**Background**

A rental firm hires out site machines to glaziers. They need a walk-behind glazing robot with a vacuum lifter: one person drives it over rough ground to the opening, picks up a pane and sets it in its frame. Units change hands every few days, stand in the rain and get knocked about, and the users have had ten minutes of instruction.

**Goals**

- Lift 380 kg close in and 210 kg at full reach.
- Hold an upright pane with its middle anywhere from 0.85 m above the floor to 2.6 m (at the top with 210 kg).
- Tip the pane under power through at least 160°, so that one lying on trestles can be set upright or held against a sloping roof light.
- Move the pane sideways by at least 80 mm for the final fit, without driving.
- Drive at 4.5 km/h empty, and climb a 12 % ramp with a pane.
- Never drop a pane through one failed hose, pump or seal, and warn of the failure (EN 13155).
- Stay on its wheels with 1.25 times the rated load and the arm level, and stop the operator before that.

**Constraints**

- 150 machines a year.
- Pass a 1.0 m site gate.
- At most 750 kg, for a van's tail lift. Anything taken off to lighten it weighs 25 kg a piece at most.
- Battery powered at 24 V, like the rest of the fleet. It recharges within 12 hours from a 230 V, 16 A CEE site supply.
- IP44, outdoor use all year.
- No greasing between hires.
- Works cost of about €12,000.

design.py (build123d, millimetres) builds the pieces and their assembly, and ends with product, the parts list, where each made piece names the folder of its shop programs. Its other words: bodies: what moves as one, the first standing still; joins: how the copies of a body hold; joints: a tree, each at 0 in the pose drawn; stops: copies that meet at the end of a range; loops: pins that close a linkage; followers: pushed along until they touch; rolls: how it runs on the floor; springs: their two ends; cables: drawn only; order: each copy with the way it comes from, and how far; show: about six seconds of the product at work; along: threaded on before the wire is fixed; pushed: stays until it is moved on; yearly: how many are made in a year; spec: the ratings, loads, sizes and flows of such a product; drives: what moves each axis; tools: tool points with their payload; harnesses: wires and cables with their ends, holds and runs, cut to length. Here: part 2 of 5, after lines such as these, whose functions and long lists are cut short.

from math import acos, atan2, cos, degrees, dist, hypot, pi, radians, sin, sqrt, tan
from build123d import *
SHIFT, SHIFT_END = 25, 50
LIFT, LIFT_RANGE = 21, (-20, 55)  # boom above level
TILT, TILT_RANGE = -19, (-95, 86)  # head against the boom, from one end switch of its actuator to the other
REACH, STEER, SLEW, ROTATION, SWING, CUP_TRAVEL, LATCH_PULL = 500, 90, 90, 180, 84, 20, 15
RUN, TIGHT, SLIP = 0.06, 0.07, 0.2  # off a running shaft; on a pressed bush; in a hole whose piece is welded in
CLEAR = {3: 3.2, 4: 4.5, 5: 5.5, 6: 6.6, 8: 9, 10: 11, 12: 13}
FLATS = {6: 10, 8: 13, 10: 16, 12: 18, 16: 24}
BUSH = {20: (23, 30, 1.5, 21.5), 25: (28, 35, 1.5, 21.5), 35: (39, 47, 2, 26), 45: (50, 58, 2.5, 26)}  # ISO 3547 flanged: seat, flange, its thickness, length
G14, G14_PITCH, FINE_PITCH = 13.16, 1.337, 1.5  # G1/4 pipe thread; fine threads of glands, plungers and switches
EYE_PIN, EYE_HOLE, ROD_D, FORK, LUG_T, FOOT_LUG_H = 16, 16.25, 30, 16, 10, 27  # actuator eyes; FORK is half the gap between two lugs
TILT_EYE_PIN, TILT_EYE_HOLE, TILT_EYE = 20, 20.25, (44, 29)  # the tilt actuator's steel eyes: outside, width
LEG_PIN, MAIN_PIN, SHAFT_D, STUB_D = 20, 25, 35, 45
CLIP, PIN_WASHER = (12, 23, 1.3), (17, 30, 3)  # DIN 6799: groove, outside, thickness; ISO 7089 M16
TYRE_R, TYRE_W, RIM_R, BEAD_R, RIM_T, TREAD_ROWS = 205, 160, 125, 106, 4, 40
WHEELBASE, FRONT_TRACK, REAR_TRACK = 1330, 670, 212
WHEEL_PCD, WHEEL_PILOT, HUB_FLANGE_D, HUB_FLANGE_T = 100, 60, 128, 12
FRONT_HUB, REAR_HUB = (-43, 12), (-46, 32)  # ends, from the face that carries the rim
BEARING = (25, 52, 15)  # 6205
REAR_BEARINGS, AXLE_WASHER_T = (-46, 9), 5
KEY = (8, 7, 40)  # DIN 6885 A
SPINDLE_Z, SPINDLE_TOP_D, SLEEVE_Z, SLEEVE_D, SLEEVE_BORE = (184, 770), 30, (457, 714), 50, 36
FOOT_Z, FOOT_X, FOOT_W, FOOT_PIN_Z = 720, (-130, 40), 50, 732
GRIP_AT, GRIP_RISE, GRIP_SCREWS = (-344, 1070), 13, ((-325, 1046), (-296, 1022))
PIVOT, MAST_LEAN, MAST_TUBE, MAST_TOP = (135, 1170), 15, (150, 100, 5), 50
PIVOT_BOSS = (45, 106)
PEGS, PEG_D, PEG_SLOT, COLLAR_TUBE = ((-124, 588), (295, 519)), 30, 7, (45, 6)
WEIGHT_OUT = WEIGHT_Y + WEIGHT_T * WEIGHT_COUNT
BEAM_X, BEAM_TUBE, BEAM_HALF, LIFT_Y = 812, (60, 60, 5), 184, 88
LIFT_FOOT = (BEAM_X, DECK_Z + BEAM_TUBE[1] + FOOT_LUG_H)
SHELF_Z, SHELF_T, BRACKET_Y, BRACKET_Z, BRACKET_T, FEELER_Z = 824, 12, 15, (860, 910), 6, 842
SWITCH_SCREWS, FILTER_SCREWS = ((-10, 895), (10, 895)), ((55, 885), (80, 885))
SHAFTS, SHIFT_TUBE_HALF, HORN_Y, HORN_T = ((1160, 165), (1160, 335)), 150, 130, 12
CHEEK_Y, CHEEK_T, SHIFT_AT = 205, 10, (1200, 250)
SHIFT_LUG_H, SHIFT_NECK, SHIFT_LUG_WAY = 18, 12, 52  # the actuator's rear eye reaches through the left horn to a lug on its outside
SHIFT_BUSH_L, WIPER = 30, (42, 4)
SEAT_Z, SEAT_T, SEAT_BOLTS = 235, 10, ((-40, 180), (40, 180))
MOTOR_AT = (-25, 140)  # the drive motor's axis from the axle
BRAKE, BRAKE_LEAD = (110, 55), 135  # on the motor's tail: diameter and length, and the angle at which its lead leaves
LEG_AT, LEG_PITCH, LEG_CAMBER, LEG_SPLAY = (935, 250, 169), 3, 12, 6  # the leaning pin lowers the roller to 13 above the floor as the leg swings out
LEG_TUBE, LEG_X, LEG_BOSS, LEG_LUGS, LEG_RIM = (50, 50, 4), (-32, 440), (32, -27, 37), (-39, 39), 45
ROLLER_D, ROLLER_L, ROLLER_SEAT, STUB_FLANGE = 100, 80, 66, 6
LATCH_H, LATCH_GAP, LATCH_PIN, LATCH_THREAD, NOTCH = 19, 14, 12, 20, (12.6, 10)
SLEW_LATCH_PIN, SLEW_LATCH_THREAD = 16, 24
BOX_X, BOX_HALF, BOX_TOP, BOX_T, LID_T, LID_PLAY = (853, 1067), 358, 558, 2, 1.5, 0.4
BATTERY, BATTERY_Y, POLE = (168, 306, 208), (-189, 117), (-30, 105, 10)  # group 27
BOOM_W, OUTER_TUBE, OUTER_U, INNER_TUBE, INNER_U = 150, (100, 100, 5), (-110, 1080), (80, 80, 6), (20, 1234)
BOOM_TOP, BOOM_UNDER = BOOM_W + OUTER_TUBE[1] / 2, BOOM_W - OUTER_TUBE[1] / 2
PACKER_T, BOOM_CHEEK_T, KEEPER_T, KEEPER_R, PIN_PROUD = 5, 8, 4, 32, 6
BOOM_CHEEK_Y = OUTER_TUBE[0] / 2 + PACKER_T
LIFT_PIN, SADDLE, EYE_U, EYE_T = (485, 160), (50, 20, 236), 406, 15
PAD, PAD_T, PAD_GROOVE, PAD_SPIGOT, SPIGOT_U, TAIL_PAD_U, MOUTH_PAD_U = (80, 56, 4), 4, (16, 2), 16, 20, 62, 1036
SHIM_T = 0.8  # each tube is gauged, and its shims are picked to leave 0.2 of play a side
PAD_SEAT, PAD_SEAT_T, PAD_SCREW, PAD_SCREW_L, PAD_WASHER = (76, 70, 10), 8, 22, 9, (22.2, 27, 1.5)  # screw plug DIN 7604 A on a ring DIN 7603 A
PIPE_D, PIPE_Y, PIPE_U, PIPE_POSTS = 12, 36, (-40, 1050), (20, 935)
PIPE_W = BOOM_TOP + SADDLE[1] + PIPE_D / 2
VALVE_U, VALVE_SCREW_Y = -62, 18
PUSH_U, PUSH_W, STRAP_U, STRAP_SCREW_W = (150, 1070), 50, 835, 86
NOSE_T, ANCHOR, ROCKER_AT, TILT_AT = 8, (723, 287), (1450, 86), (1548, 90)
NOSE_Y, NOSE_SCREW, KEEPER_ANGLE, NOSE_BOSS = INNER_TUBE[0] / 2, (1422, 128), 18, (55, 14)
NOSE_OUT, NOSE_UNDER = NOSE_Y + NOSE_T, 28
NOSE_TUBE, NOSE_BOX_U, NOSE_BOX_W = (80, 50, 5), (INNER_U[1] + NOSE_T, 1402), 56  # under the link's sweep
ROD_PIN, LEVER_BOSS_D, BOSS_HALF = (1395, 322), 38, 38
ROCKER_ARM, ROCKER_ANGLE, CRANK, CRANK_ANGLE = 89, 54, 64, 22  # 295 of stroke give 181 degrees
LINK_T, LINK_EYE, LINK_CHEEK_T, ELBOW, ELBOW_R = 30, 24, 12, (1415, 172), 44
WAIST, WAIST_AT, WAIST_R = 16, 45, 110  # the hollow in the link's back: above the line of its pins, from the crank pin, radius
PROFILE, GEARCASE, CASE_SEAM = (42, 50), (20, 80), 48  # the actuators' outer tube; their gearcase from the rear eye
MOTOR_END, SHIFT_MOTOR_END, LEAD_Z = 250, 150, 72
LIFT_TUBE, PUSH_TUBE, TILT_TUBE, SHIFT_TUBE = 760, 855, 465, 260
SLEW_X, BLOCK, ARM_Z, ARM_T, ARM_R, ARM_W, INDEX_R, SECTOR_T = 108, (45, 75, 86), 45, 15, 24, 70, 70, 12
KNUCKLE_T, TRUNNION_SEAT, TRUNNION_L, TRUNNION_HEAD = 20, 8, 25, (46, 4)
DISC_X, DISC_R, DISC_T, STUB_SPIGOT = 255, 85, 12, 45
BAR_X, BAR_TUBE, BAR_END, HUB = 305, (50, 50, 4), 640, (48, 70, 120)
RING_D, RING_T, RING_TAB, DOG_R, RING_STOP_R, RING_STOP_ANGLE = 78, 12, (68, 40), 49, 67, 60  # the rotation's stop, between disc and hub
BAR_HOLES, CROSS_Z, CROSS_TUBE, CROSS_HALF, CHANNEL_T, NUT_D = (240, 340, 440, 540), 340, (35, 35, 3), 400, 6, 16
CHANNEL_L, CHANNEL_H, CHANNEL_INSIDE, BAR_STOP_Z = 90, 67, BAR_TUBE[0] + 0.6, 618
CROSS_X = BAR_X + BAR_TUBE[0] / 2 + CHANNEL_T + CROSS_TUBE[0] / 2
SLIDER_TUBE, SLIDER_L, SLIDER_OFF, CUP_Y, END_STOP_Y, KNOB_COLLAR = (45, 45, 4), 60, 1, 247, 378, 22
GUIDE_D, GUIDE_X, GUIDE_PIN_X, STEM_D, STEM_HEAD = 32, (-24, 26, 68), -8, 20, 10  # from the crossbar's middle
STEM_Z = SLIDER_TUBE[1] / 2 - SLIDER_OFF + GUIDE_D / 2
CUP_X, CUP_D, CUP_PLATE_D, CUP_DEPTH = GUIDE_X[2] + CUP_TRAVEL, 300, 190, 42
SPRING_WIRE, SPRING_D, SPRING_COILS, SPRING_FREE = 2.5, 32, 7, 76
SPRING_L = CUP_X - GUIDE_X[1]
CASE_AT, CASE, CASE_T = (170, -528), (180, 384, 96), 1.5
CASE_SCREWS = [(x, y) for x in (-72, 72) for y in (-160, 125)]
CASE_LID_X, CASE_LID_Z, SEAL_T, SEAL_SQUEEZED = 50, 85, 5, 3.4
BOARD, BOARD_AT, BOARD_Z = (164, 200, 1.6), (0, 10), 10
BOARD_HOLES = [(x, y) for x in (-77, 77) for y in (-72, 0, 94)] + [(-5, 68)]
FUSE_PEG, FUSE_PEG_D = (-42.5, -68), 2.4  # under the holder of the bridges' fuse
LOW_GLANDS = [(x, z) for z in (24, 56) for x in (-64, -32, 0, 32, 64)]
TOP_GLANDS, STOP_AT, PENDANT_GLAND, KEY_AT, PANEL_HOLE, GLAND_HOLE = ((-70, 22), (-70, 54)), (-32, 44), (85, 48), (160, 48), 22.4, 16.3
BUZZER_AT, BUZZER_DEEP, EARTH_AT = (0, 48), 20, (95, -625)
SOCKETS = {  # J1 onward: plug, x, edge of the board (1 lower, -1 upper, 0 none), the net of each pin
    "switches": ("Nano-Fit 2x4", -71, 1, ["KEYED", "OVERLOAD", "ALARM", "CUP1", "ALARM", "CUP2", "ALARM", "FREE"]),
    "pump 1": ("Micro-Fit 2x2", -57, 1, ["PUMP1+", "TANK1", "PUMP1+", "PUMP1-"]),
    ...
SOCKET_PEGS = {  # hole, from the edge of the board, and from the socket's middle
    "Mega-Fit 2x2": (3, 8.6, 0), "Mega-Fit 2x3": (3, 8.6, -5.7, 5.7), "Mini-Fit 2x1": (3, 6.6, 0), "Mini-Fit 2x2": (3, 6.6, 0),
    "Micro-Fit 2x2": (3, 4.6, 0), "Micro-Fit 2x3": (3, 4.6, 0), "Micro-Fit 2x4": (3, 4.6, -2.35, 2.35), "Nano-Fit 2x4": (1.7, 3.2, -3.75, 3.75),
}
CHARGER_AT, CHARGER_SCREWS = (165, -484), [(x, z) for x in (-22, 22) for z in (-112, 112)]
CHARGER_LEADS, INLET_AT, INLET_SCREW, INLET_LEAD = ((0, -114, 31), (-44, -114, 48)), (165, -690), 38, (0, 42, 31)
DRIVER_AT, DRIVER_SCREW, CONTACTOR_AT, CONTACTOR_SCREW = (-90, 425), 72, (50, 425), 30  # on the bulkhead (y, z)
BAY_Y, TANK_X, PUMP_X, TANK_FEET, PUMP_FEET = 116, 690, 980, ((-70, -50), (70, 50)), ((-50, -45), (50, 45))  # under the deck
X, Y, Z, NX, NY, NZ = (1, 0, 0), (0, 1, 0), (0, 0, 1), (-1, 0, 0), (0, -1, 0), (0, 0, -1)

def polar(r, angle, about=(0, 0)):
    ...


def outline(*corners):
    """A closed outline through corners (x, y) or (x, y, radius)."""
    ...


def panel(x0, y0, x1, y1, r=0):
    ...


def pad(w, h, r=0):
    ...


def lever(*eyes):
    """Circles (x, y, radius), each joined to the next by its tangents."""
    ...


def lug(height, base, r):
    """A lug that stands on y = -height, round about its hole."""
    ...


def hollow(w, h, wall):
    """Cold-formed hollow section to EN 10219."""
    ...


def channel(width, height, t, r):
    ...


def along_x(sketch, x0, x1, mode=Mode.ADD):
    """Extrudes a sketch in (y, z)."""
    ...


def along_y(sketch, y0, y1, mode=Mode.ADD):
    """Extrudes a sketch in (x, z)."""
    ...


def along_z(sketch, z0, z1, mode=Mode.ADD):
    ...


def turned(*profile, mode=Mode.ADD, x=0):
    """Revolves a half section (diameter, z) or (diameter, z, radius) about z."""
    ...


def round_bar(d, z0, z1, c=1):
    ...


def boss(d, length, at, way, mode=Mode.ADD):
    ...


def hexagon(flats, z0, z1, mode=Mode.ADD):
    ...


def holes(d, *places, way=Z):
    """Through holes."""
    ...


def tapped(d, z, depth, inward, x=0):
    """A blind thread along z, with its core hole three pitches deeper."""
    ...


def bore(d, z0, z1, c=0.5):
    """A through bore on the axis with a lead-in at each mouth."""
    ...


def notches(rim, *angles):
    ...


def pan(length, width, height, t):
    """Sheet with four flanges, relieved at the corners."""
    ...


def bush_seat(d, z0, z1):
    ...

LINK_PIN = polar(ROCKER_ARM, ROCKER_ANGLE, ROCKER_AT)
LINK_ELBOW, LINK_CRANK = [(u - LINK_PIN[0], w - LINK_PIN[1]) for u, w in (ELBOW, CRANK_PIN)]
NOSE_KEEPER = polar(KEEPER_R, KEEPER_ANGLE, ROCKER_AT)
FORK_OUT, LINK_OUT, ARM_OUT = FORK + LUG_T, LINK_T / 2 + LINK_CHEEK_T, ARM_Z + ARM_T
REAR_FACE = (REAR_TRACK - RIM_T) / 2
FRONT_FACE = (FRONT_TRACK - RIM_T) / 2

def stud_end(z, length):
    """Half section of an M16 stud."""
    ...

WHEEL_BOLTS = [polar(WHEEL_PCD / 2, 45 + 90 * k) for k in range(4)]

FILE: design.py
def make_nose_plate():
    back = INNER_U[1] - 5
    with BuildPart() as p:
        extrude(outline((690, 252, 18), (back, 252, 36), (back, 184, 30), (1135, 184, 12), (1135, 116, 12), (back, 116, 45), (back, NOSE_UNDER, 4),
                        (1620, NOSE_UNDER, 56), (1620, 127, 56), (1212, 322, 60), (690, 322, 18)), NOSE_T)
        holes(NOSE_BOSS[0], TILT_AT)
        holes(MAIN_PIN, ROCKER_AT)
        holes(TILT_EYE_HOLE, ANCHOR)
        holes(8, NOSE_KEEPER)
        holes(8, NOSE_SCREW)  # plugged by its screw
    return p.part


def make_nose_wall():
    """Caps the inner tube, and hands it the box's torque. The link's cheeks meet its upper edge if the tilt actuator overruns its end switch."""
    with BuildPart() as p:
        extrude(panel(-NOSE_Y, NOSE_UNDER, NOSE_Y, BOOM_W + INNER_TUBE[1] / 2, 2), NOSE_T)
    return p.part


def make_nose_box():
    """Welded between the nose plates, it takes the 1.45 kN m of a slewed pane as a closed section: the nose twists half a degree, at 120 MPa."""
    with BuildPart() as p:
        along_x(hollow(*NOSE_TUBE), *NOSE_BOX_U)
    return p.part


def make_nose_cap():
    with BuildPart() as p:
        extrude(pad(NOSE_TUBE[0], 2 * (NOSE_BOX_W - NOSE_UNDER), 2), NOSE_T)
        holes(8, (0, -16))  # vent and drain
    return p.part


def make_nose_boss():
    with BuildPart() as p:
        round_bar(NOSE_BOSS[0] - SLIP, 0, NOSE_BOSS[1], 0.5)
        bush_seat(SHAFT_D, 0, NOSE_BOSS[1])
    return p.part


def make_anchor_fork():
    """Ties the nose plates together, and holds the pin close to the actuator's eye."""
    side = [(-38, NOSE_Y), (17, NOSE_Y), (17, LINK_T / 2), (-24, LINK_T / 2, 2)]
    with BuildPart() as p:
        extrude(outline(*side, *[(c[0], -c[1], *c[2:]) for c in side[::-1]]), TILT_EYE_PIN, both=True)
        holes(TILT_EYE_HOLE, way=Y)
    return p.part


def make_push_lug():
    under = BOOM_W - INNER_TUBE[1] / 2
    with BuildPart() as p:
        extrude(outline((PUSH_U[1] - 19, 30, 18), (INNER_U[1], 30), (INNER_U[1], under), (1145, under), (1145, 72, 15), (PUSH_U[1] - 19, 72, 18)), LUG_T)
        holes(EYE_HOLE, (PUSH_U[1], PUSH_W))
    return p.part


def make_rocker():
    with BuildPart() as p:
        extrude(lever((0, 0, 30), (ROCKER_ARM, 0, LINK_EYE)), LUG_T)
        holes(LEVER_BOSS_D)
        holes(MAIN_PIN, (ROCKER_ARM, 0))
        holes(8, (ROCKER_ARM - KEEPER_R, 0))
    return p.part


def make_lever_boss():
    with BuildPart() as p:
        round_bar(LEVER_BOSS_D - SLIP, -BOSS_HALF, BOSS_HALF, 0.5)
        bush_seat(MAIN_PIN, -BOSS_HALF, BOSS_HALF)
    return p.part


def make_tilt_link():
    """About the rocker's pin."""
    line = degrees(atan2(LINK_CRANK[1], LINK_CRANK[0]))
    with BuildPart() as p:
        extrude(lever((*LINK_ELBOW, ELBOW_R), (-5, -14, 42), (*LINK_CRANK, LINK_EYE)), LINK_T)
        holes(2 * WAIST_R, polar(WAIST_R + WAIST, line + 90, polar(-WAIST_AT, line, LINK_CRANK)))  # clears the slew arm when the head is tipped right up
        holes(BUSH[MAIN_PIN][0], (0, 0), LINK_CRANK)
    return p.part


def make_link_cheek():
    """One on each side of the link; the rod's eye lies between them."""
    reach = dist(ELBOW, ROD_PIN)
    with BuildPart() as p:
        extrude(lever((0, 0, ELBOW_R - 8), (reach, 0, LINK_EYE)), LINK_CHEEK_T)
        holes(TILT_EYE_HOLE, (reach, 0))
    return p.part


# ================================================================ head and yoke
CRANK_AT, CRANK_EYE = polar(CRANK, CRANK_ANGLE), 23


def knuckle_cheek(outside, inward):
    front = SLEW_X - BLOCK[0] / 2
    extrude(lever((0, 0, 30), (*CRANK_AT, CRANK_EYE)), KNUCKLE_T)
    extrude(outline((0, -30), (front, -42), (front, 42), (CRANK_AT[0], 42), (0, 0)), KNUCKLE_T)
    holes(MAIN_PIN, CRANK_AT)
    holes(12)
    boss(SHAFT_D, TRUNNION_SEAT, (0, 0, outside), inward, Mode.SUBTRACT)
    boss(8, CRANK_EYE, (*CRANK_AT, KNUCKLE_T / 2), Y, Mode.SUBTRACT)  # for the crank pin's set screw


def make_left_knuckle_cheek():
    with BuildPart() as p:
        knuckle_cheek(0, Z)
    return p.part


def make_right_knuckle_cheek():
    with BuildPart() as p:
        knuckle_cheek(KNUCKLE_T, NZ)
    return p.part


def make_slew_block():
    with BuildPart() as p:
        Box(*BLOCK)
        bush_seat(MAIN_PIN, -BLOCK[2] / 2, BLOCK[2] / 2)
    return p.part


ARM_L, SECTOR_R, STOP_HEAD = DISC_X - SLEW_X, INDEX_R + 21, 13
SLEW_STOP_R = SECTOR_R + STOP_HEAD / 2 + 1.5


def make_slew_sector():
    """The head of the screw under the upper arm runs round the rim, and meets a horn at each end. The nose plates enter the gap between the horns."""
    stop, tip, back, gap = -STOP_HEAD / 2 - SLIP, SLEW_STOP_R + STOP_HEAD / 2, -BLOCK[0] / 2, NOSE_OUT + 4
    side = [(0, SECTOR_R), (stop, SECTOR_R), (stop, tip, 2), (back, tip, 6), (back, gap, 4), (-4, gap, 2)]
    horns = outline(*side, *[(c[0], -c[1], *c[2:]) for c in side[::-1]])
    with BuildPart() as p:
        with BuildSketch():
            Circle(SECTOR_R)
            split(bisect_by=Plane.YZ)
            add(horns)
            Rectangle(BLOCK[0], BLOCK[1] + SLIP, mode=Mode.SUBTRACT)
        extrude(amount=SECTOR_T)
        holes(SLEW_LATCH_PIN + 0.5, *[polar(INDEX_R, a) for a in range(-SLEW, SLEW + 1, 30)])
    return p.part


def make_slew_arm():
    with BuildPart() as p:
        extrude(Rot(0, 0, 90) * lug(ARM_L, ARM_W, ARM_R), ARM_T)
        holes(MAIN_PIN)
        holes(8, (KEEPER_R, 0), (SLEW_STOP_R, 0))
        holes(SLEW_LATCH_THREAD, (INDEX_R, 0))
    return p.part


RING_STOPS = [polar(RING_STOP_R, s * RING_STOP_ANGLE - 90) for s in (1, -1)]


def make_index_disc():
    with BuildPart() as p:
        boss(2 * DISC_R, DISC_T, (0, 0, 0), Z)
        holes(STUB_SPIGOT)
        notches(DISC_R, *range(0, 360, 45))
        holes(10, *RING_STOPS)
    return p.part


def make_stop_ring():
    """Loose on the stub's collar. A screw head on the hub takes its tab along until that meets one of two on the disc,
    so that the yoke reaches the notch at half a turn from either side and cannot wind its hoses further."""
    with BuildPart() as p:
        boss(RING_D, RING_T, (0, 0, 0), Z)
        extrude(panel(-RING_TAB[1] / 2, -RING_TAB[0], RING_TAB[1] / 2, 0, 3), RING_T)
        holes(BUSH[STUB_D][1] + 0.5)
    return p.part


HUB_FACE = HUB[0] / 2 + BUSH[STUB_D][2] + 0.25  # the hub is faced on both sides, and floats 0.5


def make_yoke_stub():
    """Along z from the middle of the yoke's hub. An upright rated pane bends it with 780 N m, 87 MPa."""
    disc, d, collar = DISC_X - BAR_X, STUB_D - RUN, BUSH[STUB_D][1]
    with BuildPart() as p:
        round_bar(STUB_SPIGOT - SLIP, disc - 8, -HUB_FACE - 2)
        turned((0, disc + DISC_T), (collar, disc + DISC_T), (collar, -HUB_FACE), (d, -HUB_FACE, 3), (d, HUB_FACE - 1), (d - 2, HUB_FACE), *stud_end(HUB_FACE, 28))
    return p.part


def make_yoke_hub():
    with BuildPart() as p:
        Box(*HUB[::-1])
        bush_seat(STUB_D, -HUB[0] / 2, HUB[0] / 2)
        tapped(10, -HUB[0] / 2, 15, 1, DOG_R)
    return p.part


def make_yoke_bar():
    with BuildPart() as p:
        along_x(hollow(*BAR_TUBE), HUB[2] / 2, BAR_END)
        holes(CLEAR[10], *[(x, 0) for x in BAR_HOLES])
        boss(8, BAR_TUBE[1], (BAR_STOP_Z, 0, 0), NZ, Mode.SUBTRACT)  # the head of this screw keeps the crossbar's sleeve on
    return p.part


def make_crossbar():
    with BuildPart() as p:
        along_x(hollow(*CROSS_TUBE), -CROSS_HALF, CROSS_HALF)
        holes(NUT_D)
        holes(CLEAR[6], (END_STOP_Y, 0), (-END_STOP_Y, 0))
    return p.part


def make_crossbar_channel():
    """With its back it is a closed sleeve round the yoke bar. It, and not the hand screw, takes the 640 N m of a crossbar that has lost one cup."""
    with BuildPart() as p:
        along_y(channel(CHANNEL_INSIDE + 2 * CHANNEL_T, CHANNEL_H, CHANNEL_T, 7.5), -CHANNEL_L / 2, CHANNEL_L / 2)
        holes(CLEAR[10])
    return p.part


def make_channel_back():
    """Welded in over a gauge bar. The hand screw's collar reaches through it, and pulls the yoke bar against the channel's web."""
    with BuildPart() as p:
        extrude(pad(CHANNEL_INSIDE, CHANNEL_L, 1), CHANNEL_T)
        holes(KNOB_COLLAR + 1)
    return p.part


def make_crossbar_nut():
    with BuildPart() as p:
        round_bar(NUT_D, -CROSS_TUBE[0] / 2, CROSS_TUBE[0] / 2 + 3, 0.5)
        holes(10)
    return p.part


def make_slider():
    with BuildPart() as p:
        along_x(hollow(*SLIDER_TUBE), -SLIDER_L / 2, SLIDER_L / 2)
        boss(NUT_D, SLIDER_TUBE[0], (0, 0, 0), (0, 1, -1), Mode.SUBTRACT)
    return p.part


def make_slider_nut():
    with BuildPart() as p:
        round_bar(NUT_D, 0, 16, 0.5)
        holes(10)
    return p.part


def make_stem_guide():
    with BuildPart() as p:
        round_bar(GUIDE_D, *GUIDE_X[:2], 0.5)
        round_bar(25, 0, GUIDE_X[2], 0.5)  # guides the spring and ends the cup's travel
        bore(STEM_D, GUIDE_X[0], GUIDE_X[2])
        boss(4, GUIDE_D, (0, 0, GUIDE_PIN_X), X, Mode.SUBTRACT)
    return p.part


def make_cup_stem():
    """Hollow: the vacuum passes through it, from a G1/4 port in its head."""
    head, d = GUIDE_X[0] - STEM_HEAD, STEM_D - 0.1
    with BuildPart() as p:
        round_bar(27, head, GUIDE_X[0], 0.5)
        turned((0, GUIDE_X[0]), (d, GUIDE_X[0]), (d, CUP_X - 0.5), (d - 1, CUP_X), (13, CUP_X), (13, CUP_X + 4), *stud_end(CUP_X + 4, 14))
        holes(9)
        along_x(lever((0, GUIDE_PIN_X - 1, 2.2), (0, GUIDE_PIN_X + CUP_TRAVEL + 1, 2.2)), STEM_D / 2 - 2.5, STEM_D, Mode.SUBTRACT)  # keeps the hose from twisting
        turned((0, head), (G14, head), (G14, head + 11), (11.8, head + 11), (11.8, head + 15), (0, head + 18.5), mode=Mode.SUBTRACT)
    return p.part


def make_cup_spring():
    with BuildPart() as p:
        boss(SPRING_D, SPRING_L, (0, 0, 0), Z)
        holes(SPRING_D - 2 * SPRING_WIRE)
    return p.part


# ================================================================ control box
BOARD_POSTS = [(BOARD_AT[0] + x, BOARD_AT[1] + y) for x, y in BOARD_HOLES]


def make_control_case():
    with BuildPart() as p:
        pan(*CASE, CASE_T)  # the corner seams and reliefs are welded shut before coating
        holes(CLEAR[5], *CASE_SCREWS)
        holes(4.2, *BOARD_POSTS)  # for M3 clinch standoffs
        holes(6.4, *[(s * CASE_LID_X, 0, CASE_LID_Z) for s in (1, -1)], way=Y)  # for M5 clinch nuts
        for d, places, way in ((GLAND_HOLE, LOW_GLANDS, NY), (GLAND_HOLE, TOP_GLANDS, Y), (PANEL_HOLE, [STOP_AT], Y)):
            for x, z in places:
                boss(d, CASE[1], (x, 0, z), way, Mode.SUBTRACT)
        boss(GLAND_HOLE, CASE[0], (0, *PENDANT_GLAND), X, Mode.SUBTRACT)
        for at in (KEY_AT, BUZZER_AT):
            boss(PANEL_HOLE, CASE[0], (0, *at), X, Mode.SUBTRACT)
    return p.part


def make_control_lid():
    with BuildPart() as p:
        pan(*[side + 2 * (CASE_T + LID_PLAY) for side in CASE[:2]], 24, CASE_T)
        holes(CLEAR[5], *[(s * CASE_LID_X, 0, CASE[2] + SEAL_SQUEEZED + CASE_T - CASE_LID_Z) for s in (1, -1)], way=Y)
    return p.part


def make_lid_seal():
    with BuildPart() as p:
        extrude(pad(CASE[0] + LID_PLAY, CASE[1] + LID_PLAY, 2), SEAL_T)  # the case's rim squeezes it by a third
        extrude(pad(CASE[0] - 20, CASE[1] - 20, 4), SEAL_T, mode=Mode.SUBTRACT)
    return p.part


def make_control_board():
    with BuildPart() as p:
        extrude(pad(*BOARD[:2]), BOARD[2])
        holes(CLEAR[3], *BOARD_HOLES)
        holes(FUSE_PEG_D, FUSE_PEG)
        for plug, x, s, _ in SOCKETS.values():
            if plug in SOCKET_PEGS:
                d, back, *aside = SOCKET_PEGS[plug]
                holes(d, *[(x + dx, s * (back - BOARD[1] / 2)) for dx in aside])
    return p.part


# ================================================================ standard parts
def shank(d, length):
    turned((0, 0), (d, 0), (d, 0.5 - length), (d - 1, -length), (0, -length))


def make_hex_bolt(d, length):
    with BuildPart() as p:
        hexagon(FLATS[d], 0, {8: 5.3, 10: 6.4, 12: 7.5, 16: 10}[d])
        shank(d, length)
    return p.part


def make_screw_plug():
    with BuildPart() as p:
        boss(PAD_WASHER[1], 3, (0, 0, 0), Z)
        hexagon(19, 3, 10)
        shank(PAD_SCREW, PAD_SCREW_L)
    return p.part


def make_button_screw(d, length):
    head, high, key = {3: (5.7, 1.65, 2), 4: (7.6, 2.2, 2.5), 5: (9.5, 2.75, 3), 6: (10.5, 3.3, 4), 8: (14, 4.4, 5)}[d]
    with BuildPart() as p:
        turned((0, 0), (head, 0), (head, 0.15 * high), (0.85 * head, 0.55 * high), (0.5 * head, high), (0, high))
        hexagon(key, 0.4 * high, high, Mode.SUBTRACT)
        shank(d, length)
    return p.part


def make_cap_screw(d, length):
    with BuildPart() as p:
        round_bar(1.5 * d + 1, 0, d, 0.3)
        hexagon(d - 1 - (d > 6), d / 2, d, Mode.SUBTRACT)
        shank(d, length)
    return p.part


def make_set_screw(d, length):
    with BuildPart() as p:
        round_bar(d, -length, 0)
        hexagon(d / 2, -d / 2, 0, Mode.SUBTRACT)
    return p.part


def make_nut(d, high, collar=0):
    with BuildPart() as p:
        hexagon(FLATS[d], 0, high)
        if collar:
            turned((0, high), (0.94 * FLATS[d], high), (0.8 * FLATS[d], high + collar), (0, high + collar))
        holes(d)
    return p.part


def make_ring(inside, outside, high):
    with BuildPart() as p:
        boss(outside, high, (0, 0, 0), Z)
        holes(inside)
    return p.part


def make_rod(d, z0, z1):
    with BuildPart() as p:
        round_bar(d, z0, z1, 0.5)
    return p.part


def make_e_clip():
    groove, outside, t = CLIP
    with BuildPart() as p:
        add(make_ring(groove, outside, t))
        extrude(panel(0, -0.43 * groove, outside, 0.43 * groove), t, mode=Mode.SUBTRACT)
    return p.part


def make_spring_pin(d, length):
    with BuildPart() as p:
        round_bar(d + TIGHT, 0, length, 0.5)
        holes(0.6 * d)
    return p.part


def make_earth_stud():
    with BuildPart() as p:
        turned((0, 0), (14, 0), (14, 4), (6, 4), (6, 18), (0, 18))
    return p.part


def make_clinch_nut():
    with BuildPart() as p:
        turned((5, -0.9), (6.4, -0.9), (6.4, 0), (8.7, 0), (8.7, 2), (5, 2))
    return p.part


def make_bush(d, length=None):
    seat, flange, t, usual = BUSH[d]
    end = t - (length or usual)
    with BuildPart() as p:
        turned((d, t, t + 1), (flange, t), (flange, 0), (seat + TIGHT, 0), (seat + TIGHT, end + 0.6), (seat - 0.6, end), (d, end))
    return p.part


def make_key():
    with BuildPart() as p:
        along_x(lever((0, (KEY[0] - KEY[2]) / 2, KEY[0] / 2), (0, (KEY[2] - KEY[0]) / 2, KEY[0] / 2)), BEARING[0] / 2 - 4, BEARING[0] / 2 - 4 + KEY[1])
    return p.part


def make_gland(cable):
    with BuildPart() as p:
        turned((0, -8), (16, -8), (16, 0), (15.2, 0), (15.2, 5.5), (21.2, 5.5), (21.2, 19), (15.2, 25), (0, 25))
        hexagon(19, 0, 3.5)
        holes(cable)
    return p.part


def make_gland_nut():
    with BuildPart() as p:
        hexagon(20, 0, 5)
        holes(16)
    return p.part


def make_grommet(hole, wall):
    with BuildPart() as p:
        turned((hole - 6, -2, 1), (hole + 2.4, -2, 1), (hole + 2.4, 0), (hole, 0), (hole, wall), (hole + 6, wall), (hole + 6, wall + 2, 1), (hole - 6, wall + 2, 1))
    return p.part


def make_tube_plug(w, h, wall):
    with BuildPart() as p:
        extrude(pad(w, h, 2 * wall), 3)
        along_z(hollow(w - 2 * wall + TIGHT, h - 2 * wall + TIGHT, wall / 2 + 0.5), -14, 0)
    return p.part


def make_star_knob(length):
    with BuildPart() as p:
        turned((0, 0), (KNOB_COLLAR, 0), (KNOB_COLLAR, 16), (54, 20, 2), (54, 33, 4), (0, 33))
        holes(15, *[polar(30, 60 * k) for k in range(6)])
        shank(10, length)
    return p.part


def make_eye_bolt():
    with BuildPart() as p:
        round_bar(20, 0, 6, 0.5)
        with Locations(Pos(0, 0, 19) * Rot(90, 0, 0)):
            Torus(14, 3.5)
        shank(8, 13)
    return p.part


def make_plunger_body(pin, thread_d, length):
    with BuildPart() as p:
        round_bar(thread_d, -length, 20, 0.5)
        hexagon(thread_d + 2, 0, 8)
        holes(pin + RUN)
    return p.part


def make_plunger_pin(pin, reach, handle=0):
    with BuildPart() as p:
        round_bar(pin, -reach, 24)
        if handle:
            round_bar(20, 20, 46)
            along_z(lever((0, 0, 7), (handle, 0, 5)), 36, 44)
        else:
            turned((0, 20), (20, 20), (20, 30), (30, 34, 1), (30, 43, 4), (0, 43))
    return p.part


# ================================================================ wheels and transaxle
def make_tyre():
    half, root = TYRE_W / 2, TYRE_R - 6
    side = [(2 * BEAD_R, half - 12), (2 * RIM_R, half - 12), (2 * RIM_R + 4, half - 5), (320, half + 2, 60), (2 * root, half - 8, 24)]
    ribs = ((-68, -45, TYRE_R - 9, TYRE_R - 1), (-41, -16, TYRE_R - 1, TYRE_R), (-12, 12, TYRE_R, TYRE_R), (16, 41, TYRE_R, TYRE_R - 1), (45, 68, TYRE_R - 1, TYRE_R - 9))
    with BuildPart() as row:  # five staggered turf blocks
        for k, (z0, z1, r0, r1) in enumerate(ribs):
            start = Rot(0, 0, (k % 2 * 180 - 120) / TREAD_ROWS) * Plane.XZ.location
            revolve(start * outline((root - 22, z0), (r0, z0), (r1, z1), (root - 22, z1)), Axis.Z, 240 / TREAD_ROWS)
    with BuildPart() as p:
        turned(*side, *[(c[0], -c[1], *c[2:]) for c in side[::-1]])
        for s in (1, -1):  # rim guard
            turned(*[(2 * RIM_R + d, s * (half - z)) for d, z in ((12, 8), (16, 2), (26, 1), (30, 8))])
        with PolarLocations(0, TREAD_ROWS):
            add(row.solids())
    return p.part


def make_rim():
    lip, t = TYRE_W / 2 - 12, RIM_T
    outside = [(172, 22), (194, 30), (194, 40), (2 * BEAD_R, 47), (2 * BEAD_R, lip), (2 * RIM_R, lip), (2 * RIM_R, lip + 8, 2)]
    inside = [(2 * RIM_R - 10, lip + 8, 2), (2 * RIM_R - 16, lip + t), (2 * (BEAD_R - t), lip + t, 5), (2 * (BEAD_R - t), 49, 4),
              (186, 42, 4), (186, 32, 4), (164, 24, 5), (164, t / 2, 6), (WHEEL_PILOT, t / 2)]
    half = outside + inside
    with BuildPart() as p:
        turned(*half, *[(c[0], -c[1], *c[2:]) for c in half[::-1]])
        holes(CLEAR[12], *WHEEL_BOLTS)
        for at in WHEEL_BOLTS:  # swages between the bolts
            extrude(Rot(0, 0, 45 + degrees(atan2(at[1], at[0]))) * Pos(62, 0, t / 2) * pad(18, 36, 8), 2.5, taper=45)
        boss(9, 32, (0, -93, 31), (0, 1, 1.2))  # valve
    return p.part


def make_hub_cap():
    with BuildPart() as p:
        turned((50, -7), (BEARING[1] + TIGHT, -7), (BEARING[1] + TIGHT, 0), (56, 0), (56, 2), (51, 2), (49, 23, 7), (0, 23), (0, 22), (47, 22, 6), (49, 1), (50, 1))
    return p.part


def make_transaxle():
    mx, mz = MOTOR_AT
    with BuildPart() as p:
        along_y(lever((0, 0, 74), (mx, mz, 56)), 20, 110)  # reduction and differential
        fillet(p.faces().filter_by(Axis.Y).edges(), 10)
        along_y(lever((0, 0, 80), (mx, mz, 62)), 58, 72)  # flange of the cover
        boss(50, 560, (0, -280, 0), Y)
        boss(116, 150, (mx, 30, mz), NY)  # motor
        boss(*BRAKE, (mx, -120, mz), NY)
        along_z(panel(mx - 18, -110, mx + 18, -20, 4), mz + 50, mz + 66)  # terminal block
        for y in MOTOR_STUDS:
            boss(6, 12, (mx, y, mz + 66), Z)
        for s in (1, -1):
            along_z(Pos(0, s * SEAT_BOLTS[0][1]) * pad(110, 40, 5), SEAT_Z - TYRE_R - 15, SEAT_Z - TYRE_R)
            boss(30 + RUN, 130, (0, s * 150, 0), (0, s, 0), Mode.SUBTRACT)
            for x, y in SEAT_BOLTS:
                boss(CLEAR[10], 40, (x, s * y, 0), Z, Mode.SUBTRACT)
    return p.part


MOTOR_STUDS = (-40, -90)
KEY_Z = sum(FRONT_HUB) / 2


def make_half_shaft():
    end = FRONT_HUB[1] - 1
    with BuildPart() as p:
        turned((0, 150.2 - FRONT_FACE), (30, 150.2 - FRONT_FACE), (30, FRONT_HUB[0]), (BEARING[0] - 0.02, FRONT_HUB[0]), (BEARING[0] - 0.02, end), *stud_end(end, 27))
        with Locations((0, 0, KEY_Z)):
            add(make_key(), mode=Mode.SUBTRACT)
    return p.part


# ================================================================ linear actuators: x from the rear eye, the motor toward z
def make_actuator_motor(end, slotted=True, neck=0):
    with BuildPart() as p:
        along_x(panel(-38, -36, 38, 110, 24), *GEARCASE)
        along_x(panel(-37, PROFILE[1] / 2, 37, 109, 23), GEARCASE[1], end)
        fillet(p.faces().sort_by(Axis.X)[0].edges() + p.faces().sort_by(Axis.X)[-1].edges(), 8)
        along_x(panel(-39, -37, 39, 111, 25) - panel(-37, -35, 37, 109, 23), CASE_SEAM, CASE_SEAM + 1.5, Mode.SUBTRACT)  # seams of the gear cover and the end cap
        along_x(panel(-38, PROFILE[1] / 2 - 1, 38, 110, 24) - panel(-36, PROFILE[1] / 2 + 1, 36, 108, 22), end - 22, end - 20.5, Mode.SUBTRACT)
        for x, inward, heights in ((GEARCASE[0], X, (-17, 37, 91)), (end, NX, (44, 90))):  # their sunk screws
            for at in [(x, y, z) for y in (-19, 19) for z in heights]:
                extrude(Plane(at, z_dir=inward) * (lever((0, 0, 5)) - lever((0, 0, 4)) + outline(*[polar(2.3, 60 * k) for k in range(6)])), 3, dir=inward, mode=Mode.SUBTRACT)
        if slotted:
            boss(ROD_D, GEARCASE[0] + 14 + neck, (-14 - neck, 0, 0), X)  # rear eye
            along_z(Pos(-neck, 0) * panel(-15, -LUG_T / 2 - 0.2, GEARCASE[0], LUG_T / 2 + 0.2), -ROD_D, ROD_D, Mode.SUBTRACT)
            holes(EYE_HOLE, (-neck, 0), way=Y)
        else:
            add(make_tilt_actuator_eye(), mode=Mode.SUBTRACT)
        boss(16, 10, (end, 0, LEAD_Z), X)  # cable outlet
    return p.part


def steel_eye(x0, x1):
    """690 mm2 beside the hole: 48 MPa at the 33 kN that the tilt actuator holds."""
    r, half = TILT_EYE[0] / 2, TILT_EYE[1] / 2
    boss(2 * r, 2 * half, (0, -half, 0), Y)
    along_y(panel(x0, -ROD_D / 2, x1, ROD_D / 2), -half, half)
    holes(TILT_EYE_HOLE, way=Y)


def make_tilt_actuator_eye():
    """Its shank carries the screw's thrust bearing, so that the pull bypasses the gearcase."""
    with BuildPart() as p:
        steel_eye(0, CASE_SEAM)
    return p.part


def make_tilt_actuator_rod(length):
    with BuildPart() as p:
        steel_eye(-28, 0)
        boss(ROD_D, length - 28, (-28, 0, 0), NX)
    return p.part


def make_actuator_tube(end):
    with BuildPart() as p:
        along_x(pad(*PROFILE, 8), GEARCASE[1], end)
        for y, z in ((1, 1), (1, -1), (-1, 1), (-1, -1)):  # flutes of the extrusion
            along_x(Pos(y * PROFILE[0] / 2, z * 12) * pad(2, 3), GEARCASE[1], end, Mode.SUBTRACT)
        if end == LIFT_TUBE:
            add(make_actuator_wiper(), mode=Mode.SUBTRACT)
        holes(ROD_D + 0.1, (end, 0, 0), way=X)
    return p.part


def make_actuator_wiper():
    with BuildPart() as p:
        along_x(pad(*PROFILE, 8), LIFT_TUBE, LIFT_TUBE + 8)
        along_x(pad(PROFILE[0] - 6, PROFILE[1] - 6, 5), LIFT_TUBE - 10, LIFT_TUBE)  # spigot
        holes(ROD_D + 0.1, (LIFT_TUBE, 0, 0), way=X)
    return p.part


def make_actuator_rod(length):
    """About its eye."""
    with BuildPart() as p:
        boss(ROD_D, length + 14, (14, 0, 0), NX)
        chamfer(p.edges().filter_by(GeomType.CIRCLE), 1.5)
        holes(EYE_HOLE, way=Y)
    return p.part


# ================================================================ tiller head: x toward the operator
def grip_place(x, z):
    return tuple((Rot(0, GRIP_RISE, 0) * Pos(GRIP_AT[0] - x, 0, z - GRIP_AT[1])).position)


def make_tiller_head():
    rows = ((19, 66, -34, 28), (70, 84, -34, 32), (170, 96, -38, 42), (270, 92, -40, 42))
    with BuildPart() as p:
        for inset in (0, 1):
            for x, wide, low, high in rows:
                with BuildSketch(Plane.YZ.offset(x)):
                    add(panel(inset - wide / 2, low + inset, wide / 2 - inset, high - inset, 18 - inset))
            loft()
            if not inset:
                along_z(pad(600, 200), 11, 12.5, Mode.SUBTRACT)  # seam between the two shells
        along_z(Pos(62, 0) * pad(30, 24, 8), 27, 45, Mode.SUBTRACT)  # screw well
        for s in (1, -1):  # loop grips
            with BuildLine() as loop:
                FilletPolyline((50, s * 20, -12), (95, s * 175, -30), (235, s * 190, -44), (235, s * 30, 10), radius=48)
            with BuildSketch(Plane(loop.wire() @ 0, z_dir=loop.wire() % 0)):
                Circle(15)
            sweep(path=loop.wire())
        screws = [grip_place(*at) for at in GRIP_SCREWS]
        along_y(lever((24, -10, 16), *[(x, z, 14) for x, _, z in screws]), -FOOT_W / 2, FOOT_W / 2)  # tang
        holes(6, *screws, way=Y)
        boss(42, 148, (235, -74, 0), Y)  # hubs of the throttle wings
    return p.part


def make_belly_button():
    with BuildPart() as p:
        along_x(panel(-47, -41, 47, 43, 20), 270, 312)
        fillet(p.faces().sort_by(Axis.X)[-1].edges(), 17)
    return p.part


def make_throttle_wing():
    with BuildPart() as p:
        extrude(lever((-8, -38, 7), (0, 0, 26), (8, 40, 7)), 24)
        holes(42)
    return p.part

# ================================================================ electric units
def make_battery():
    with BuildPart() as p:
        extrude(pad(BATTERY[0] - 4, BATTERY[1] - 4, 6), BATTERY[2] - 22)
        along_z(pad(*BATTERY[:2], 8), BATTERY[2] - 22, BATTERY[2])
        for s in (1, -1):
            boss(20, POLE[2], (POLE[0], s * POLE[1], BATTERY[2]), Z)
            boss(8, POLE[2] + 14, (POLE[0], s * POLE[1], BATTERY[2]), Z)
    return p.part


def stud_block(screw, wide, high, stud):
    """A body on a foot with two screw holes along x, and two M6 studs on top."""
    extrude(pad(2 * screw + 14, wide, 4), 4)
    extrude(pad(2 * screw - 16, wide, 4), high)
    holes(CLEAR[5], (screw, 0), (-screw, 0))
    for s in (1, -1):
        boss(6, 14, (s * stud, 0, high), Z)


FUSE_BLOCK, BRANCH_BLOCK, CONTACTOR_BLOCK = (30, 22, 25), (24, 20, 15), (40, 56, 13)  # width, height, half the pitch of the studs
DRIVER_H, DRIVER_STUDS, DRIVER_STUD_Y, DRIVER_SOCKETS, DRIVER_SOCKET_Y = 40, (-48, -16, 16, 48), 20, (-42, 0, 42), -22


def make_stud_block(screw, sizes):
    with BuildPart() as p:
        stud_block(screw, *sizes)
    return p.part


def make_traction_controller():
    with BuildPart() as p:
        extrude(pad(2 * DRIVER_SCREW + 14, 82, 5), 4)
        extrude(pad(2 * DRIVER_SCREW - 16, 80, 6), DRIVER_H)
        holes(CLEAR[5], (DRIVER_SCREW, 0), (-DRIVER_SCREW, 0))
        for x in DRIVER_STUDS:
            boss(6, 14, (x, DRIVER_STUD_Y, DRIVER_H), Z)
        for x, wide in zip(DRIVER_SOCKETS, (11, 20, 11)):
            along_z(Pos(x, DRIVER_SOCKET_Y) * pad(wide, 11), DRIVER_H - 10, DRIVER_H, Mode.SUBTRACT)
    return p.part


ISOLATOR_DEEP, ISOLATOR_STUD, SWITCH_DEEP = 36, 15, 36


def panel_switch():
    """A switch with an M22 neck; the panel's face is z = 0."""
    turned((0, 3), (30, 3), (30, 0), (22, 0), (22, -12), (20, -12), (20, -SWITCH_DEEP), (0, -SWITCH_DEEP))


def make_panel_nut():
    with BuildPart() as p:
        hexagon(27, 0, 5)
        holes(22)
    return p.part


def make_isolator():
    with BuildPart() as p:
        along_z(pad(52, 34, 5), -ISOLATOR_DEEP, -BOX_T)
        round_bar(22, -4, 8)
        along_z(pad(6, 18, 2), 8, 24)
        for s in (1, -1):
            boss(6, 14, (s * ISOLATOR_STUD, 0, -ISOLATOR_DEEP), NZ)
    return p.part


def make_stop_button():
    with BuildPart() as p:
        panel_switch()
        turned((0, 3), (22, 3), (22, 16), (40, 18), (40, 32, 7), (0, 33))
    return p.part


def make_key_switch():
    with BuildPart() as p:
        panel_switch()
        round_bar(26, 2, 12)
        along_z(pad(5, 22, 2), 12, 30)
    return p.part


def make_buzzer():
    with BuildPart() as p:
        turned((0, 10), (30, 10, 2), (30, 0), (22, 0), (22, -12), (20, -12), (20, -BUZZER_DEEP), (0, -BUZZER_DEEP))
    return p.part


def make_charger():
    with BuildPart() as p:
        extrude(pad(100, 238, 5), 5)
        along_y(panel(-56, 0, 56, 62, 10), -102, 102)
        for s in (1, -1):
            for z in range(16, 50, 8):  # cooling ribs
                along_y(Pos(s * 56, z) * pad(6, 3), -102, 102, Mode.SUBTRACT)
        for at in CHARGER_LEADS:  # its two glands
            boss(15, 12, at, Y)
        holes(CLEAR[5], *CHARGER_SCREWS)
    return p.part


def make_mains_inlet():
    with BuildPart() as p:
        extrude(pad(2 * INLET_SCREW + 14, 40, 5), 5)
        extrude(panel(-30, -28, 30, 30, 8), 58)
        boss(15, 12, INLET_LEAD, NY)  # gland
        boss(50, 62, (0, -28, 31), NY)
        boss(56, 12, (0, -66, 31), NY)
        boss(40, 22, (0, -90, 31), NY)
        holes(CLEAR[5], (INLET_SCREW, 0), (-INLET_SCREW, 0))
    return p.part


PENDANT, LAMPS, LAMP_D, LAMP_DEEP = (70, 200, 28), ((-15, -2), (15, -2)), 12, 6


def make_pendant():
    with BuildPart() as p:
        extrude(panel(-PENDANT[0] / 2, 16 - PENDANT[1], PENDANT[0] / 2, 16, 10), PENDANT[2])
        fillet(p.faces().sort_by(Axis.Z)[-1].edges(), 4)
        with Locations((0, -80, PENDANT[2])), GridLocations(30, 34, 2, 4):
            Cylinder(9, 3)
        boss(18, 1.5, (0, -161, PENDANT[2]), Z)  # full speed while it is held
        boss(15, 22, (0, 16 - PENDANT[1], PENDANT[2] / 2), NY)
        for at in LAMPS:
            boss(LAMP_D, LAMP_DEEP, (*at, PENDANT[2]), NZ, Mode.SUBTRACT)
    return p.part


def make_lamp():
    with BuildPart() as p:
        turned((0, -LAMP_DEEP), (LAMP_D, -LAMP_DEEP), (LAMP_D, 3, 2.5), (0, 3))
    return p.part


def make_overload_switch():
    with BuildPart() as p:
        along_y(panel(-16, 868, 16, 928, 3), -BRACKET_Y, BRACKET_Y)
        boss(18, 10, (0, 0, 868), NZ)
        boss(9, 12, (0, 0, FEELER_Z + 6.4), Z)  # the plunger as the feeler bolt is set, pressed in 2
        holes(CLEAR[4], *[(x, 0, z) for x, z in SWITCH_SCREWS], way=Y)
    return p.part


# ================================================================ vacuum units
def make_cup_plate():
    with BuildPart() as p:
        turned((16, 0), (40, 0), (44, 14, 3), (CUP_PLATE_D - 6, 16), (CUP_PLATE_D, 19), (CUP_PLATE_D, 26), (8, 26), (8, 22), (16, 22))
    return p.part


def make_cup_seal():
    with BuildPart() as p:
        turned((8, 26), (CUP_PLATE_D, 26), (CUP_PLATE_D, 17), (CUP_PLATE_D + 36, 17, 20), (CUP_D, CUP_DEPTH - 5, 2), (CUP_D, CUP_DEPTH),
               (CUP_D - 12, CUP_DEPTH), (CUP_PLATE_D + 30, 33, 20), (26, 33), (26, 31), (8, 31))
        for d in range(60, CUP_PLATE_D, 40):  # ribs that bear on the glass, with four air ways across them
            turned((d - 8, 33), (d - 4, 35), (d + 4, 35), (d + 8, 33))
        for turn in (0, 90):
            along_z(Rot(0, 0, turn) * pad(CUP_PLATE_D + 2, 5), 33, 36, Mode.SUBTRACT)
        for s in (1, -1):  # two screw wells in the face
            boss(10, 4, (s * 40, 0, 33), NZ, Mode.SUBTRACT)
    return p.part


def make_g14_part(d, length, passage):
    """A hose fitting, check valve or switch with a G1/4 stub."""
    with BuildPart() as p:
        shank(G14, 8)
        hexagon(17, 0, 6)
        round_bar(d, 5, length)
        if passage:
            holes(passage)
    return p.part


def make_hose_fitting():
    """Its union nut clamps the hose on a barb, so that a pull does not part them."""
    with BuildPart() as p:
        add(make_g14_part(12, 20, 6))
        hexagon(14, 9, 19)
    return p.part


def make_pipe_coupling():
    with BuildPart() as p:
        turned((PIPE_D - TIGHT, -16), (16, -16), (16, 8), (12, 8), (12, 26), (6, 26), (6, 0), (PIPE_D - TIGHT, 0))
        for flats, z0, z1 in ((19, -16, -3), (17, 1, 8), (14, 15, 25)):  # the pipe's nut, the body, the hose's nut
            along_z(outline(*[polar(flats / sqrt(3), 60 * k) for k in range(6)]) - lever((0, 0, (PIPE_D - TIGHT) / 2)), z0, z1)
    return p.part


TANK, TANK_Z, PUMP_PORT = (80, 220), -46, -82


def make_vacuum_tank():
    """Hangs under z = 0, along x."""
    with BuildPart() as p:
        boss(*TANK, (-TANK[1] / 2, 0, TANK_Z), X)
        fillet(p.edges().filter_by(GeomType.CIRCLE), 6)
        for x, y in TANK_FEET:
            along_z(Pos(x, 0) * pad(24, 118, 4), -4, 0)
            along_z(Pos(x, 0) * pad(24, 30), -10, 0)
        boss(TANK[0] - 4, TANK[1] - 24, (12 - TANK[1] / 2, 0, TANK_Z), X, Mode.SUBTRACT)
        for x, y, z in TANK_PORTS:
            boss(G14, 12, (x, y, z), (-x, 0, 0), Mode.SUBTRACT)
        holes(CLEAR[6], *TANK_FEET)
    return p.part


TANK_PORTS = ((TANK[1] / 2, 0, TANK_Z), (-TANK[1] / 2, 0, TANK_Z - 17), (-TANK[1] / 2, 0, TANK_Z + 17))  # check valve, hose, switch


def make_vacuum_pump():
    with BuildPart() as p:
        along_z(pad(120, 106, 6), -4, 0)
        along_z(panel(-68, -36, -8, 36, 8), -84, 0)  # diaphragm head
        boss(62, 88, (-8, 0, -38), X)  # motor
        boss(14, 14, (PUMP_PORT, 0, TANK_Z), X)
        boss(6, 12, (PUMP_PORT, 0, TANK_Z), X, Mode.SUBTRACT)
        holes(CLEAR[6], *PUMP_FEET)
    return p.part


FILTER_X, FILTER_UNDER, FILTER_TOP, FILTER_Y = (38, 90), 900, 958, (-6, -24)
FILTER_OUT_X, FILTER_SENSE_X, CUP_SWITCH_L, CUP_SWITCH_PORTS = 68, 48, 30, [(x, -27, FILTER_UNDER) for x in (51, 77)]


def make_twin_filter():
    """The filters lie between tanks and valve. Each gauge and cup switch has a gallery of its own, which a sensing hose joins to the cups' side of the valve."""
    mid = sum(FILTER_X) / 2
    with BuildPart() as p:
        along_y(panel(FILTER_X[0], 875, FILTER_X[1], 915, 3), BRACKET_Y - 6, BRACKET_Y)
        along_y(panel(FILTER_X[0], FILTER_UNDER, FILTER_X[1], FILTER_TOP - 10, 3), -40, BRACKET_Y)
        for y, s in ((-40, -1), (BRACKET_Y, 1)):  # a gauge for each circuit, its glass sunk in the bezel
            boss(40, 14, (mid, y, 932), (0, s, 0))
            boss(35, 1.5, (mid, y + 14 * s, 932), (0, -s, 0), Mode.SUBTRACT)
        for y, port in zip(FILTER_Y, CUP_SWITCH_PORTS):
            boss(14, 12, (FILTER_OUT_X, y, FILTER_TOP), NZ)
            boss(10, 12, (FILTER_SENSE_X, y, FILTER_TOP), NZ)
            boss(G14, 11, port, Z, Mode.SUBTRACT)
        holes(CLEAR[4], *[(x, 0, z) for x, z in FILTER_SCREWS], way=Y)
    return p.part


VALVE, VALVE_SENSE_Y = (64, 96, 39), 22


def make_vacuum_valve():
    port = PIPE_W - BOOM_TOP
    with BuildPart() as p:
        extrude(pad(*VALVE[:2], 5), VALVE[2])
        for s in (1, -1):
            boss(15, 12, (-VALVE[0] / 2, s * PIPE_Y, port), NX)
            boss(10, 12, (-VALVE[0] / 2, s * VALVE_SENSE_Y, port), NX)  # gauge port, open to the pipe wherever the lever stands
            boss(PIPE_D, 20, (PIPE_U[0] - VALVE_U, s * PIPE_Y, port), X, Mode.SUBTRACT)
            holes(6, (0, s * PIPE_Y, port), way=X)
            with Locations((0, s * VALVE_SCREW_Y, VALVE[2])):
                CounterBoreHole(CLEAR[5] / 2, 5, 9)
        boss(10 + RUN, 20, (0, 0, VALVE[2]), NZ, Mode.SUBTRACT)
    return p.part


def make_valve_lever():
    with BuildPart() as p:
        round_bar(10, -19.8, 4)
        round_bar(22, 0, 14)
        boss(7, 100, (0, 0, 8), NX)
        with Locations((-104, 0, 8)):
            Sphere(9)
    return p.part


# ================================================================ places
def aim(at, way, x=None):
    """z along way."""
    return Plane(at, x_dir=x, z_dir=way).location


def upright(x, y, z):
    """A plate drawn in (x, z), whose left face is at y."""
    return Pos(x, y, z) * Rot(90, 0, 0)


def across(x, y=0, z=0):
    """A plate drawn in (y, z), whose rear face is at x."""
    return aim((x, y, z), X, Y)


def pair(inner, t, x=0, z=0):
    return [upright(x, inner + t, z), upright(x, -inner, z)]


def ends(half, x=0, z=0):
    """Both ends of a cross bore, facing outward."""
    return [aim((x, half, z), Y, X), aim((x, -half, z), NY, X)]


def point(frame, *at):
    return [round(v, 2) for v in (frame * Pos(*at)).position]


def way(frame, v):
    return [round(c, 5) for c in (frame * Pos(Vector(v).normalized())).position - frame.position]


def both(left):
    """A place on the left and its image on the right, for a piece that is symmetric about its own xz plane."""
    plane = Plane(left)
    return [left, aim(*[(v.X, -v.Y, v.Z) for v in (plane.origin, plane.z_dir, plane.x_dir)])]


def both_plates(left, t):
    return [left, both(left)[1] * Pos(0, 0, t) * Rot(180, 0, 0)]


def toward(a, b, y=0):
    """At a, with x toward b; both are (x, z)."""
    return Pos(a[0], y, a[1]) * Rot(0, -degrees(atan2(b[1] - a[1], b[0] - a[0])), 0)


def xz(at, y=0):
    return at[0], y, at[1]


FLIP = Rot(180, 0, 0)
MAST = Pos(xz(PIVOT)) * Rot(0, -MAST_LEAN, 0)
BOOM = Pos(xz(PIVOT)) * Rot(0, -LIFT, 0)
HEAD = BOOM * Pos(xz(TILT_AT)) * Rot(0, -TILT, 0)
CARRIAGE = Pos(0, SHIFT, 0)
AXLE = CARRIAGE * Pos(WHEELBASE, 0, TYRE_R)
FRONT_HUBS, REAR_HUBS = [AXLE * at for at in ends(FRONT_FACE)], ends(REAR_FACE, 0, TYRE_R)
HUBS = FRONT_HUBS + REAR_HUBS
AXLE_ENDS = [at * Pos(0, 0, z) for at, z in zip(HUBS, [FRONT_HUB[1]] * 2 + [REAR_BEARINGS[1] + BEARING[2]] * 2)]
LEG_PIVOTS = both(Pos(LEG_AT) * Rot(0, LEG_PITCH, 0) * Rot(-LEG_CAMBER, 0, 0))
LEGS = both(LEG_PIVOTS[0] * Rot(0, 0, 180 - LEG_SPLAY))
LEG_PINS = [at * Pos(0, 0, LEG_LUGS[1] + LUG_T) for at in LEG_PIVOTS]
STUBS = [at * aim((LEG_X[1], 0, 0), X, Y) for at in LEGS]
GRIP = Pos(xz(GRIP_AT)) * Rot(0, 0, 180) * Rot(0, -GRIP_RISE, 0)

LIFT_TOP = tuple((BOOM * Pos(xz(LIFT_PIN))).position)[::2]
LIFTS, LIFT_L = [toward(LIFT_FOOT, LIFT_TOP, s * LIFT_Y) for s in (1, -1)], dist(LIFT_FOOT, LIFT_TOP)
PUSH, PUSH_L = BOOM * Pos(PUSH_U[0], 0, PUSH_W) * FLIP, PUSH_U[1] - PUSH_U[0]
TILTER, TILT_L = BOOM * toward(ANCHOR, ROD_PIN), dist(ANCHOR, ROD_PIN)
SHIFTER, SHIFT_L = aim(xz(SHIFT_AT, HORN_Y + HORN_T + SHIFT_LUG_H), NX, NY), HORN_Y + HORN_T + CHEEK_Y - SHIFT
SHIFT_CASE = SHIFTER * Pos(SHIFT_NECK, 0, 0)
LINK, ROCKER = BOOM * Pos(xz(LINK_PIN)), BOOM * toward(ROCKER_AT, LINK_PIN)
FOOT_PINS = [*ends(LIFT_Y + ROD_D / 2, *LIFT_FOOT), SHIFTER * ends(ROD_D / 2)[0]]
ROD_PINS = [*[BOOM * at for at in ends(LIFT_Y + FORK_OUT, *LIFT_PIN)], BOOM * ends(FORK_OUT, PUSH_U[1], PUSH_W)[0], SHIFTER * ends(FORK_OUT, SHIFT_L)[0]]
ANCHOR_PIN, TILT_ROD_PIN, TELESCOPE_PIN = BOOM * ends(NOSE_OUT, *ANCHOR)[1], BOOM * ends(LINK_OUT, *ROD_PIN)[0], PUSH * ends(BOOM_CHEEK_Y + BOOM_CHEEK_T)[0]
ALONG, BACK, OVER, UNDER = way(BOOM, X), way(BOOM, NX), way(BOOM, Z), way(BOOM, NZ)
CLIP_FROM = [NX, NX, X, ALONG, UNDER, UNDER, UNDER, X, BACK, OVER]
CLIP_SEATS = [(at, ROD_D) for at in FOOT_PINS] + [(TELESCOPE_PIN, 2 * (BOOM_CHEEK_Y + BOOM_CHEEK_T))] + [(at, 2 * FORK_OUT) for at in ROD_PINS]
CLIP_SEATS += [(ANCHOR_PIN, 2 * NOSE_OUT + PIN_WASHER[2]), (TILT_ROD_PIN, 2 * LINK_OUT + PIN_WASHER[2])]
CLIPS = [aim((at * Pos(0, 0, -grip - 2)).position, Plane(at).z_dir, -Vector(side)) for (at, grip), side in zip(CLIP_SEATS, CLIP_FROM)]
SLEWING, YOKE = HEAD * Pos(SLEW_X, 0, 0), HEAD * aim((BAR_X, 0, 0), X, Z)
FLAG_PINS = {  # the middle of each pin, with y toward its keeper's screw, and half the width of its fork
    "Boom pin": (BOOM * aim((0, 0, 0), Y, NX), BOOM_CHEEK_Y + BOOM_CHEEK_T),
    "Link pin": (ROCKER * aim((ROCKER_ARM, 0, 0), Y, NZ), FORK_OUT),
    "Rocker pin": (BOOM * toward(ROCKER_AT, NOSE_KEEPER) * aim((0, 0, 0), Y, Z), NOSE_OUT),
    "Slew pin": (SLEWING * Rot(0, 0, -90), ARM_OUT),
}
KEEPERS = [at * Pos(0, 0, half) for at, half in FLAG_PINS.values()]
NOSE_SCREWS = [BOOM * at for at in (*ends(NOSE_OUT, *NOSE_SCREW), ends(NOSE_OUT, *NOSE_KEEPER)[1])]
TRUNNIONS = [HEAD * at for at in ends(BLOCK[1] / 2 - TRUNNION_SEAT + TRUNNION_L)]
BOOM_FACES = [BOOM * Pos(0, 0, BOOM_W) * Rot(90 * k, 0, 0) for k in range(4)]
PAD_SEATS = [at * Pos(MOUTH_PAD_U, 0, OUTER_TUBE[1] / 2) for at in BOOM_FACES]
PAD_SCREWS = [at * Pos(0, 0, PAD_SEAT_T + PAD_WASHER[2]) for at in PAD_SEATS]
MOUTH_PADS = [at * Pos(0, 0, -OUTER_TUBE[2] - SHIM_T) * FLIP for at in PAD_SEATS]
TAIL_PADS = [at * Pos(TAIL_PAD_U, 0, INNER_TUBE[1] / 2 + SHIM_T) for at in BOOM_FACES]

HALVES = [HEAD, HEAD * FLIP]
BARS = [YOKE, YOKE * Rot(0, 0, 180)]
CROSSBARS = [at * Pos(CROSS_X, 0, CROSS_Z) for at in HALVES]
CHANNELS = [at * aim((-CROSS_TUBE[0] / 2, 0, 0), NX, Y) for at in CROSSBARS]
HOLDERS = [at * Pos(0, s * CUP_Y, 0) for at in CROSSBARS for s in (1, -1)]  # upper left, upper right, lower right, lower left
STEMS = [at * aim((0, 0, STEM_Z), X, Z) for at in HOLDERS]
END_STOPS = [at * across(CROSS_TUBE[0] / 2, s * END_STOP_Y) for at in CROSSBARS for s in (1, -1)]
CORNERS = [at * aim((0, 0, 0), (-1, 0, -1), Y) for at in HOLDERS]
CORNER = (CROSS_TUBE[0] / 2 - 2 * CROSS_TUBE[2]) * sqrt(2) + 2 * CROSS_TUBE[2]  # the hand screws bear on the crossbar's corner
LATCHES = [*[at * aim((LEG_RIM + LATCH_GAP, 0, LEG_TUBE[1] / 2 + LATCH_H), X, Y) for at in LEGS],
           HEAD * aim((BAR_X - BAR_TUBE[0] / 2 - LATCH_H, 0, -DISC_R - LATCH_GAP), NZ, NY), SLEWING * Pos(INDEX_R, 0, ARM_OUT)]

SMALL_BUSHES = [at * end for at in LEGS for end in (Pos(0, 0, LEG_BOSS[2]), Pos(0, 0, LEG_BOSS[1]) * FLIP)]
MAIN_BUSHES = [*ends(PIVOT_BOSS[1] / 2, *PIVOT), *[at * Pos(SLEW_X, 0, BLOCK[2] / 2) for at in HALVES], *[ROCKER * at for at in ends(BOSS_HALF)]]
LARGE_BUSHES = [Pos(0, 0, SLEEVE_Z[1]), Pos(0, 0, SLEEVE_Z[0]) * FLIP]
NOSE_BUSHES = [HEAD * at * FLIP for at in ends(NOSE_Y)]
YOKE_BUSHES = [YOKE * Pos(0, 0, HUB[0] / 2), YOKE * FLIP * Pos(0, 0, HUB[0] / 2)]
WIPERS = [at for shaft in SHAFTS for at in ends(SHIFT_TUBE_HALF - WIPER[1], *shaft)]
SMALL_ENDS = [*[at * Pos(0, 0, LEG_LUGS[0]) * FLIP for at in LEG_PIVOTS], *[at * Pos(0, 0, STUB_FLANGE + ROLLER_SEAT + 0.6) for at in STUBS]]
LARGE_ENDS = [*[at for peg in PEGS for at in ends(WEIGHT_OUT, *peg)], *[CARRIAGE * at for shaft in SHAFTS for at in ends(CHEEK_Y + CHEEK_T, *shaft)]]
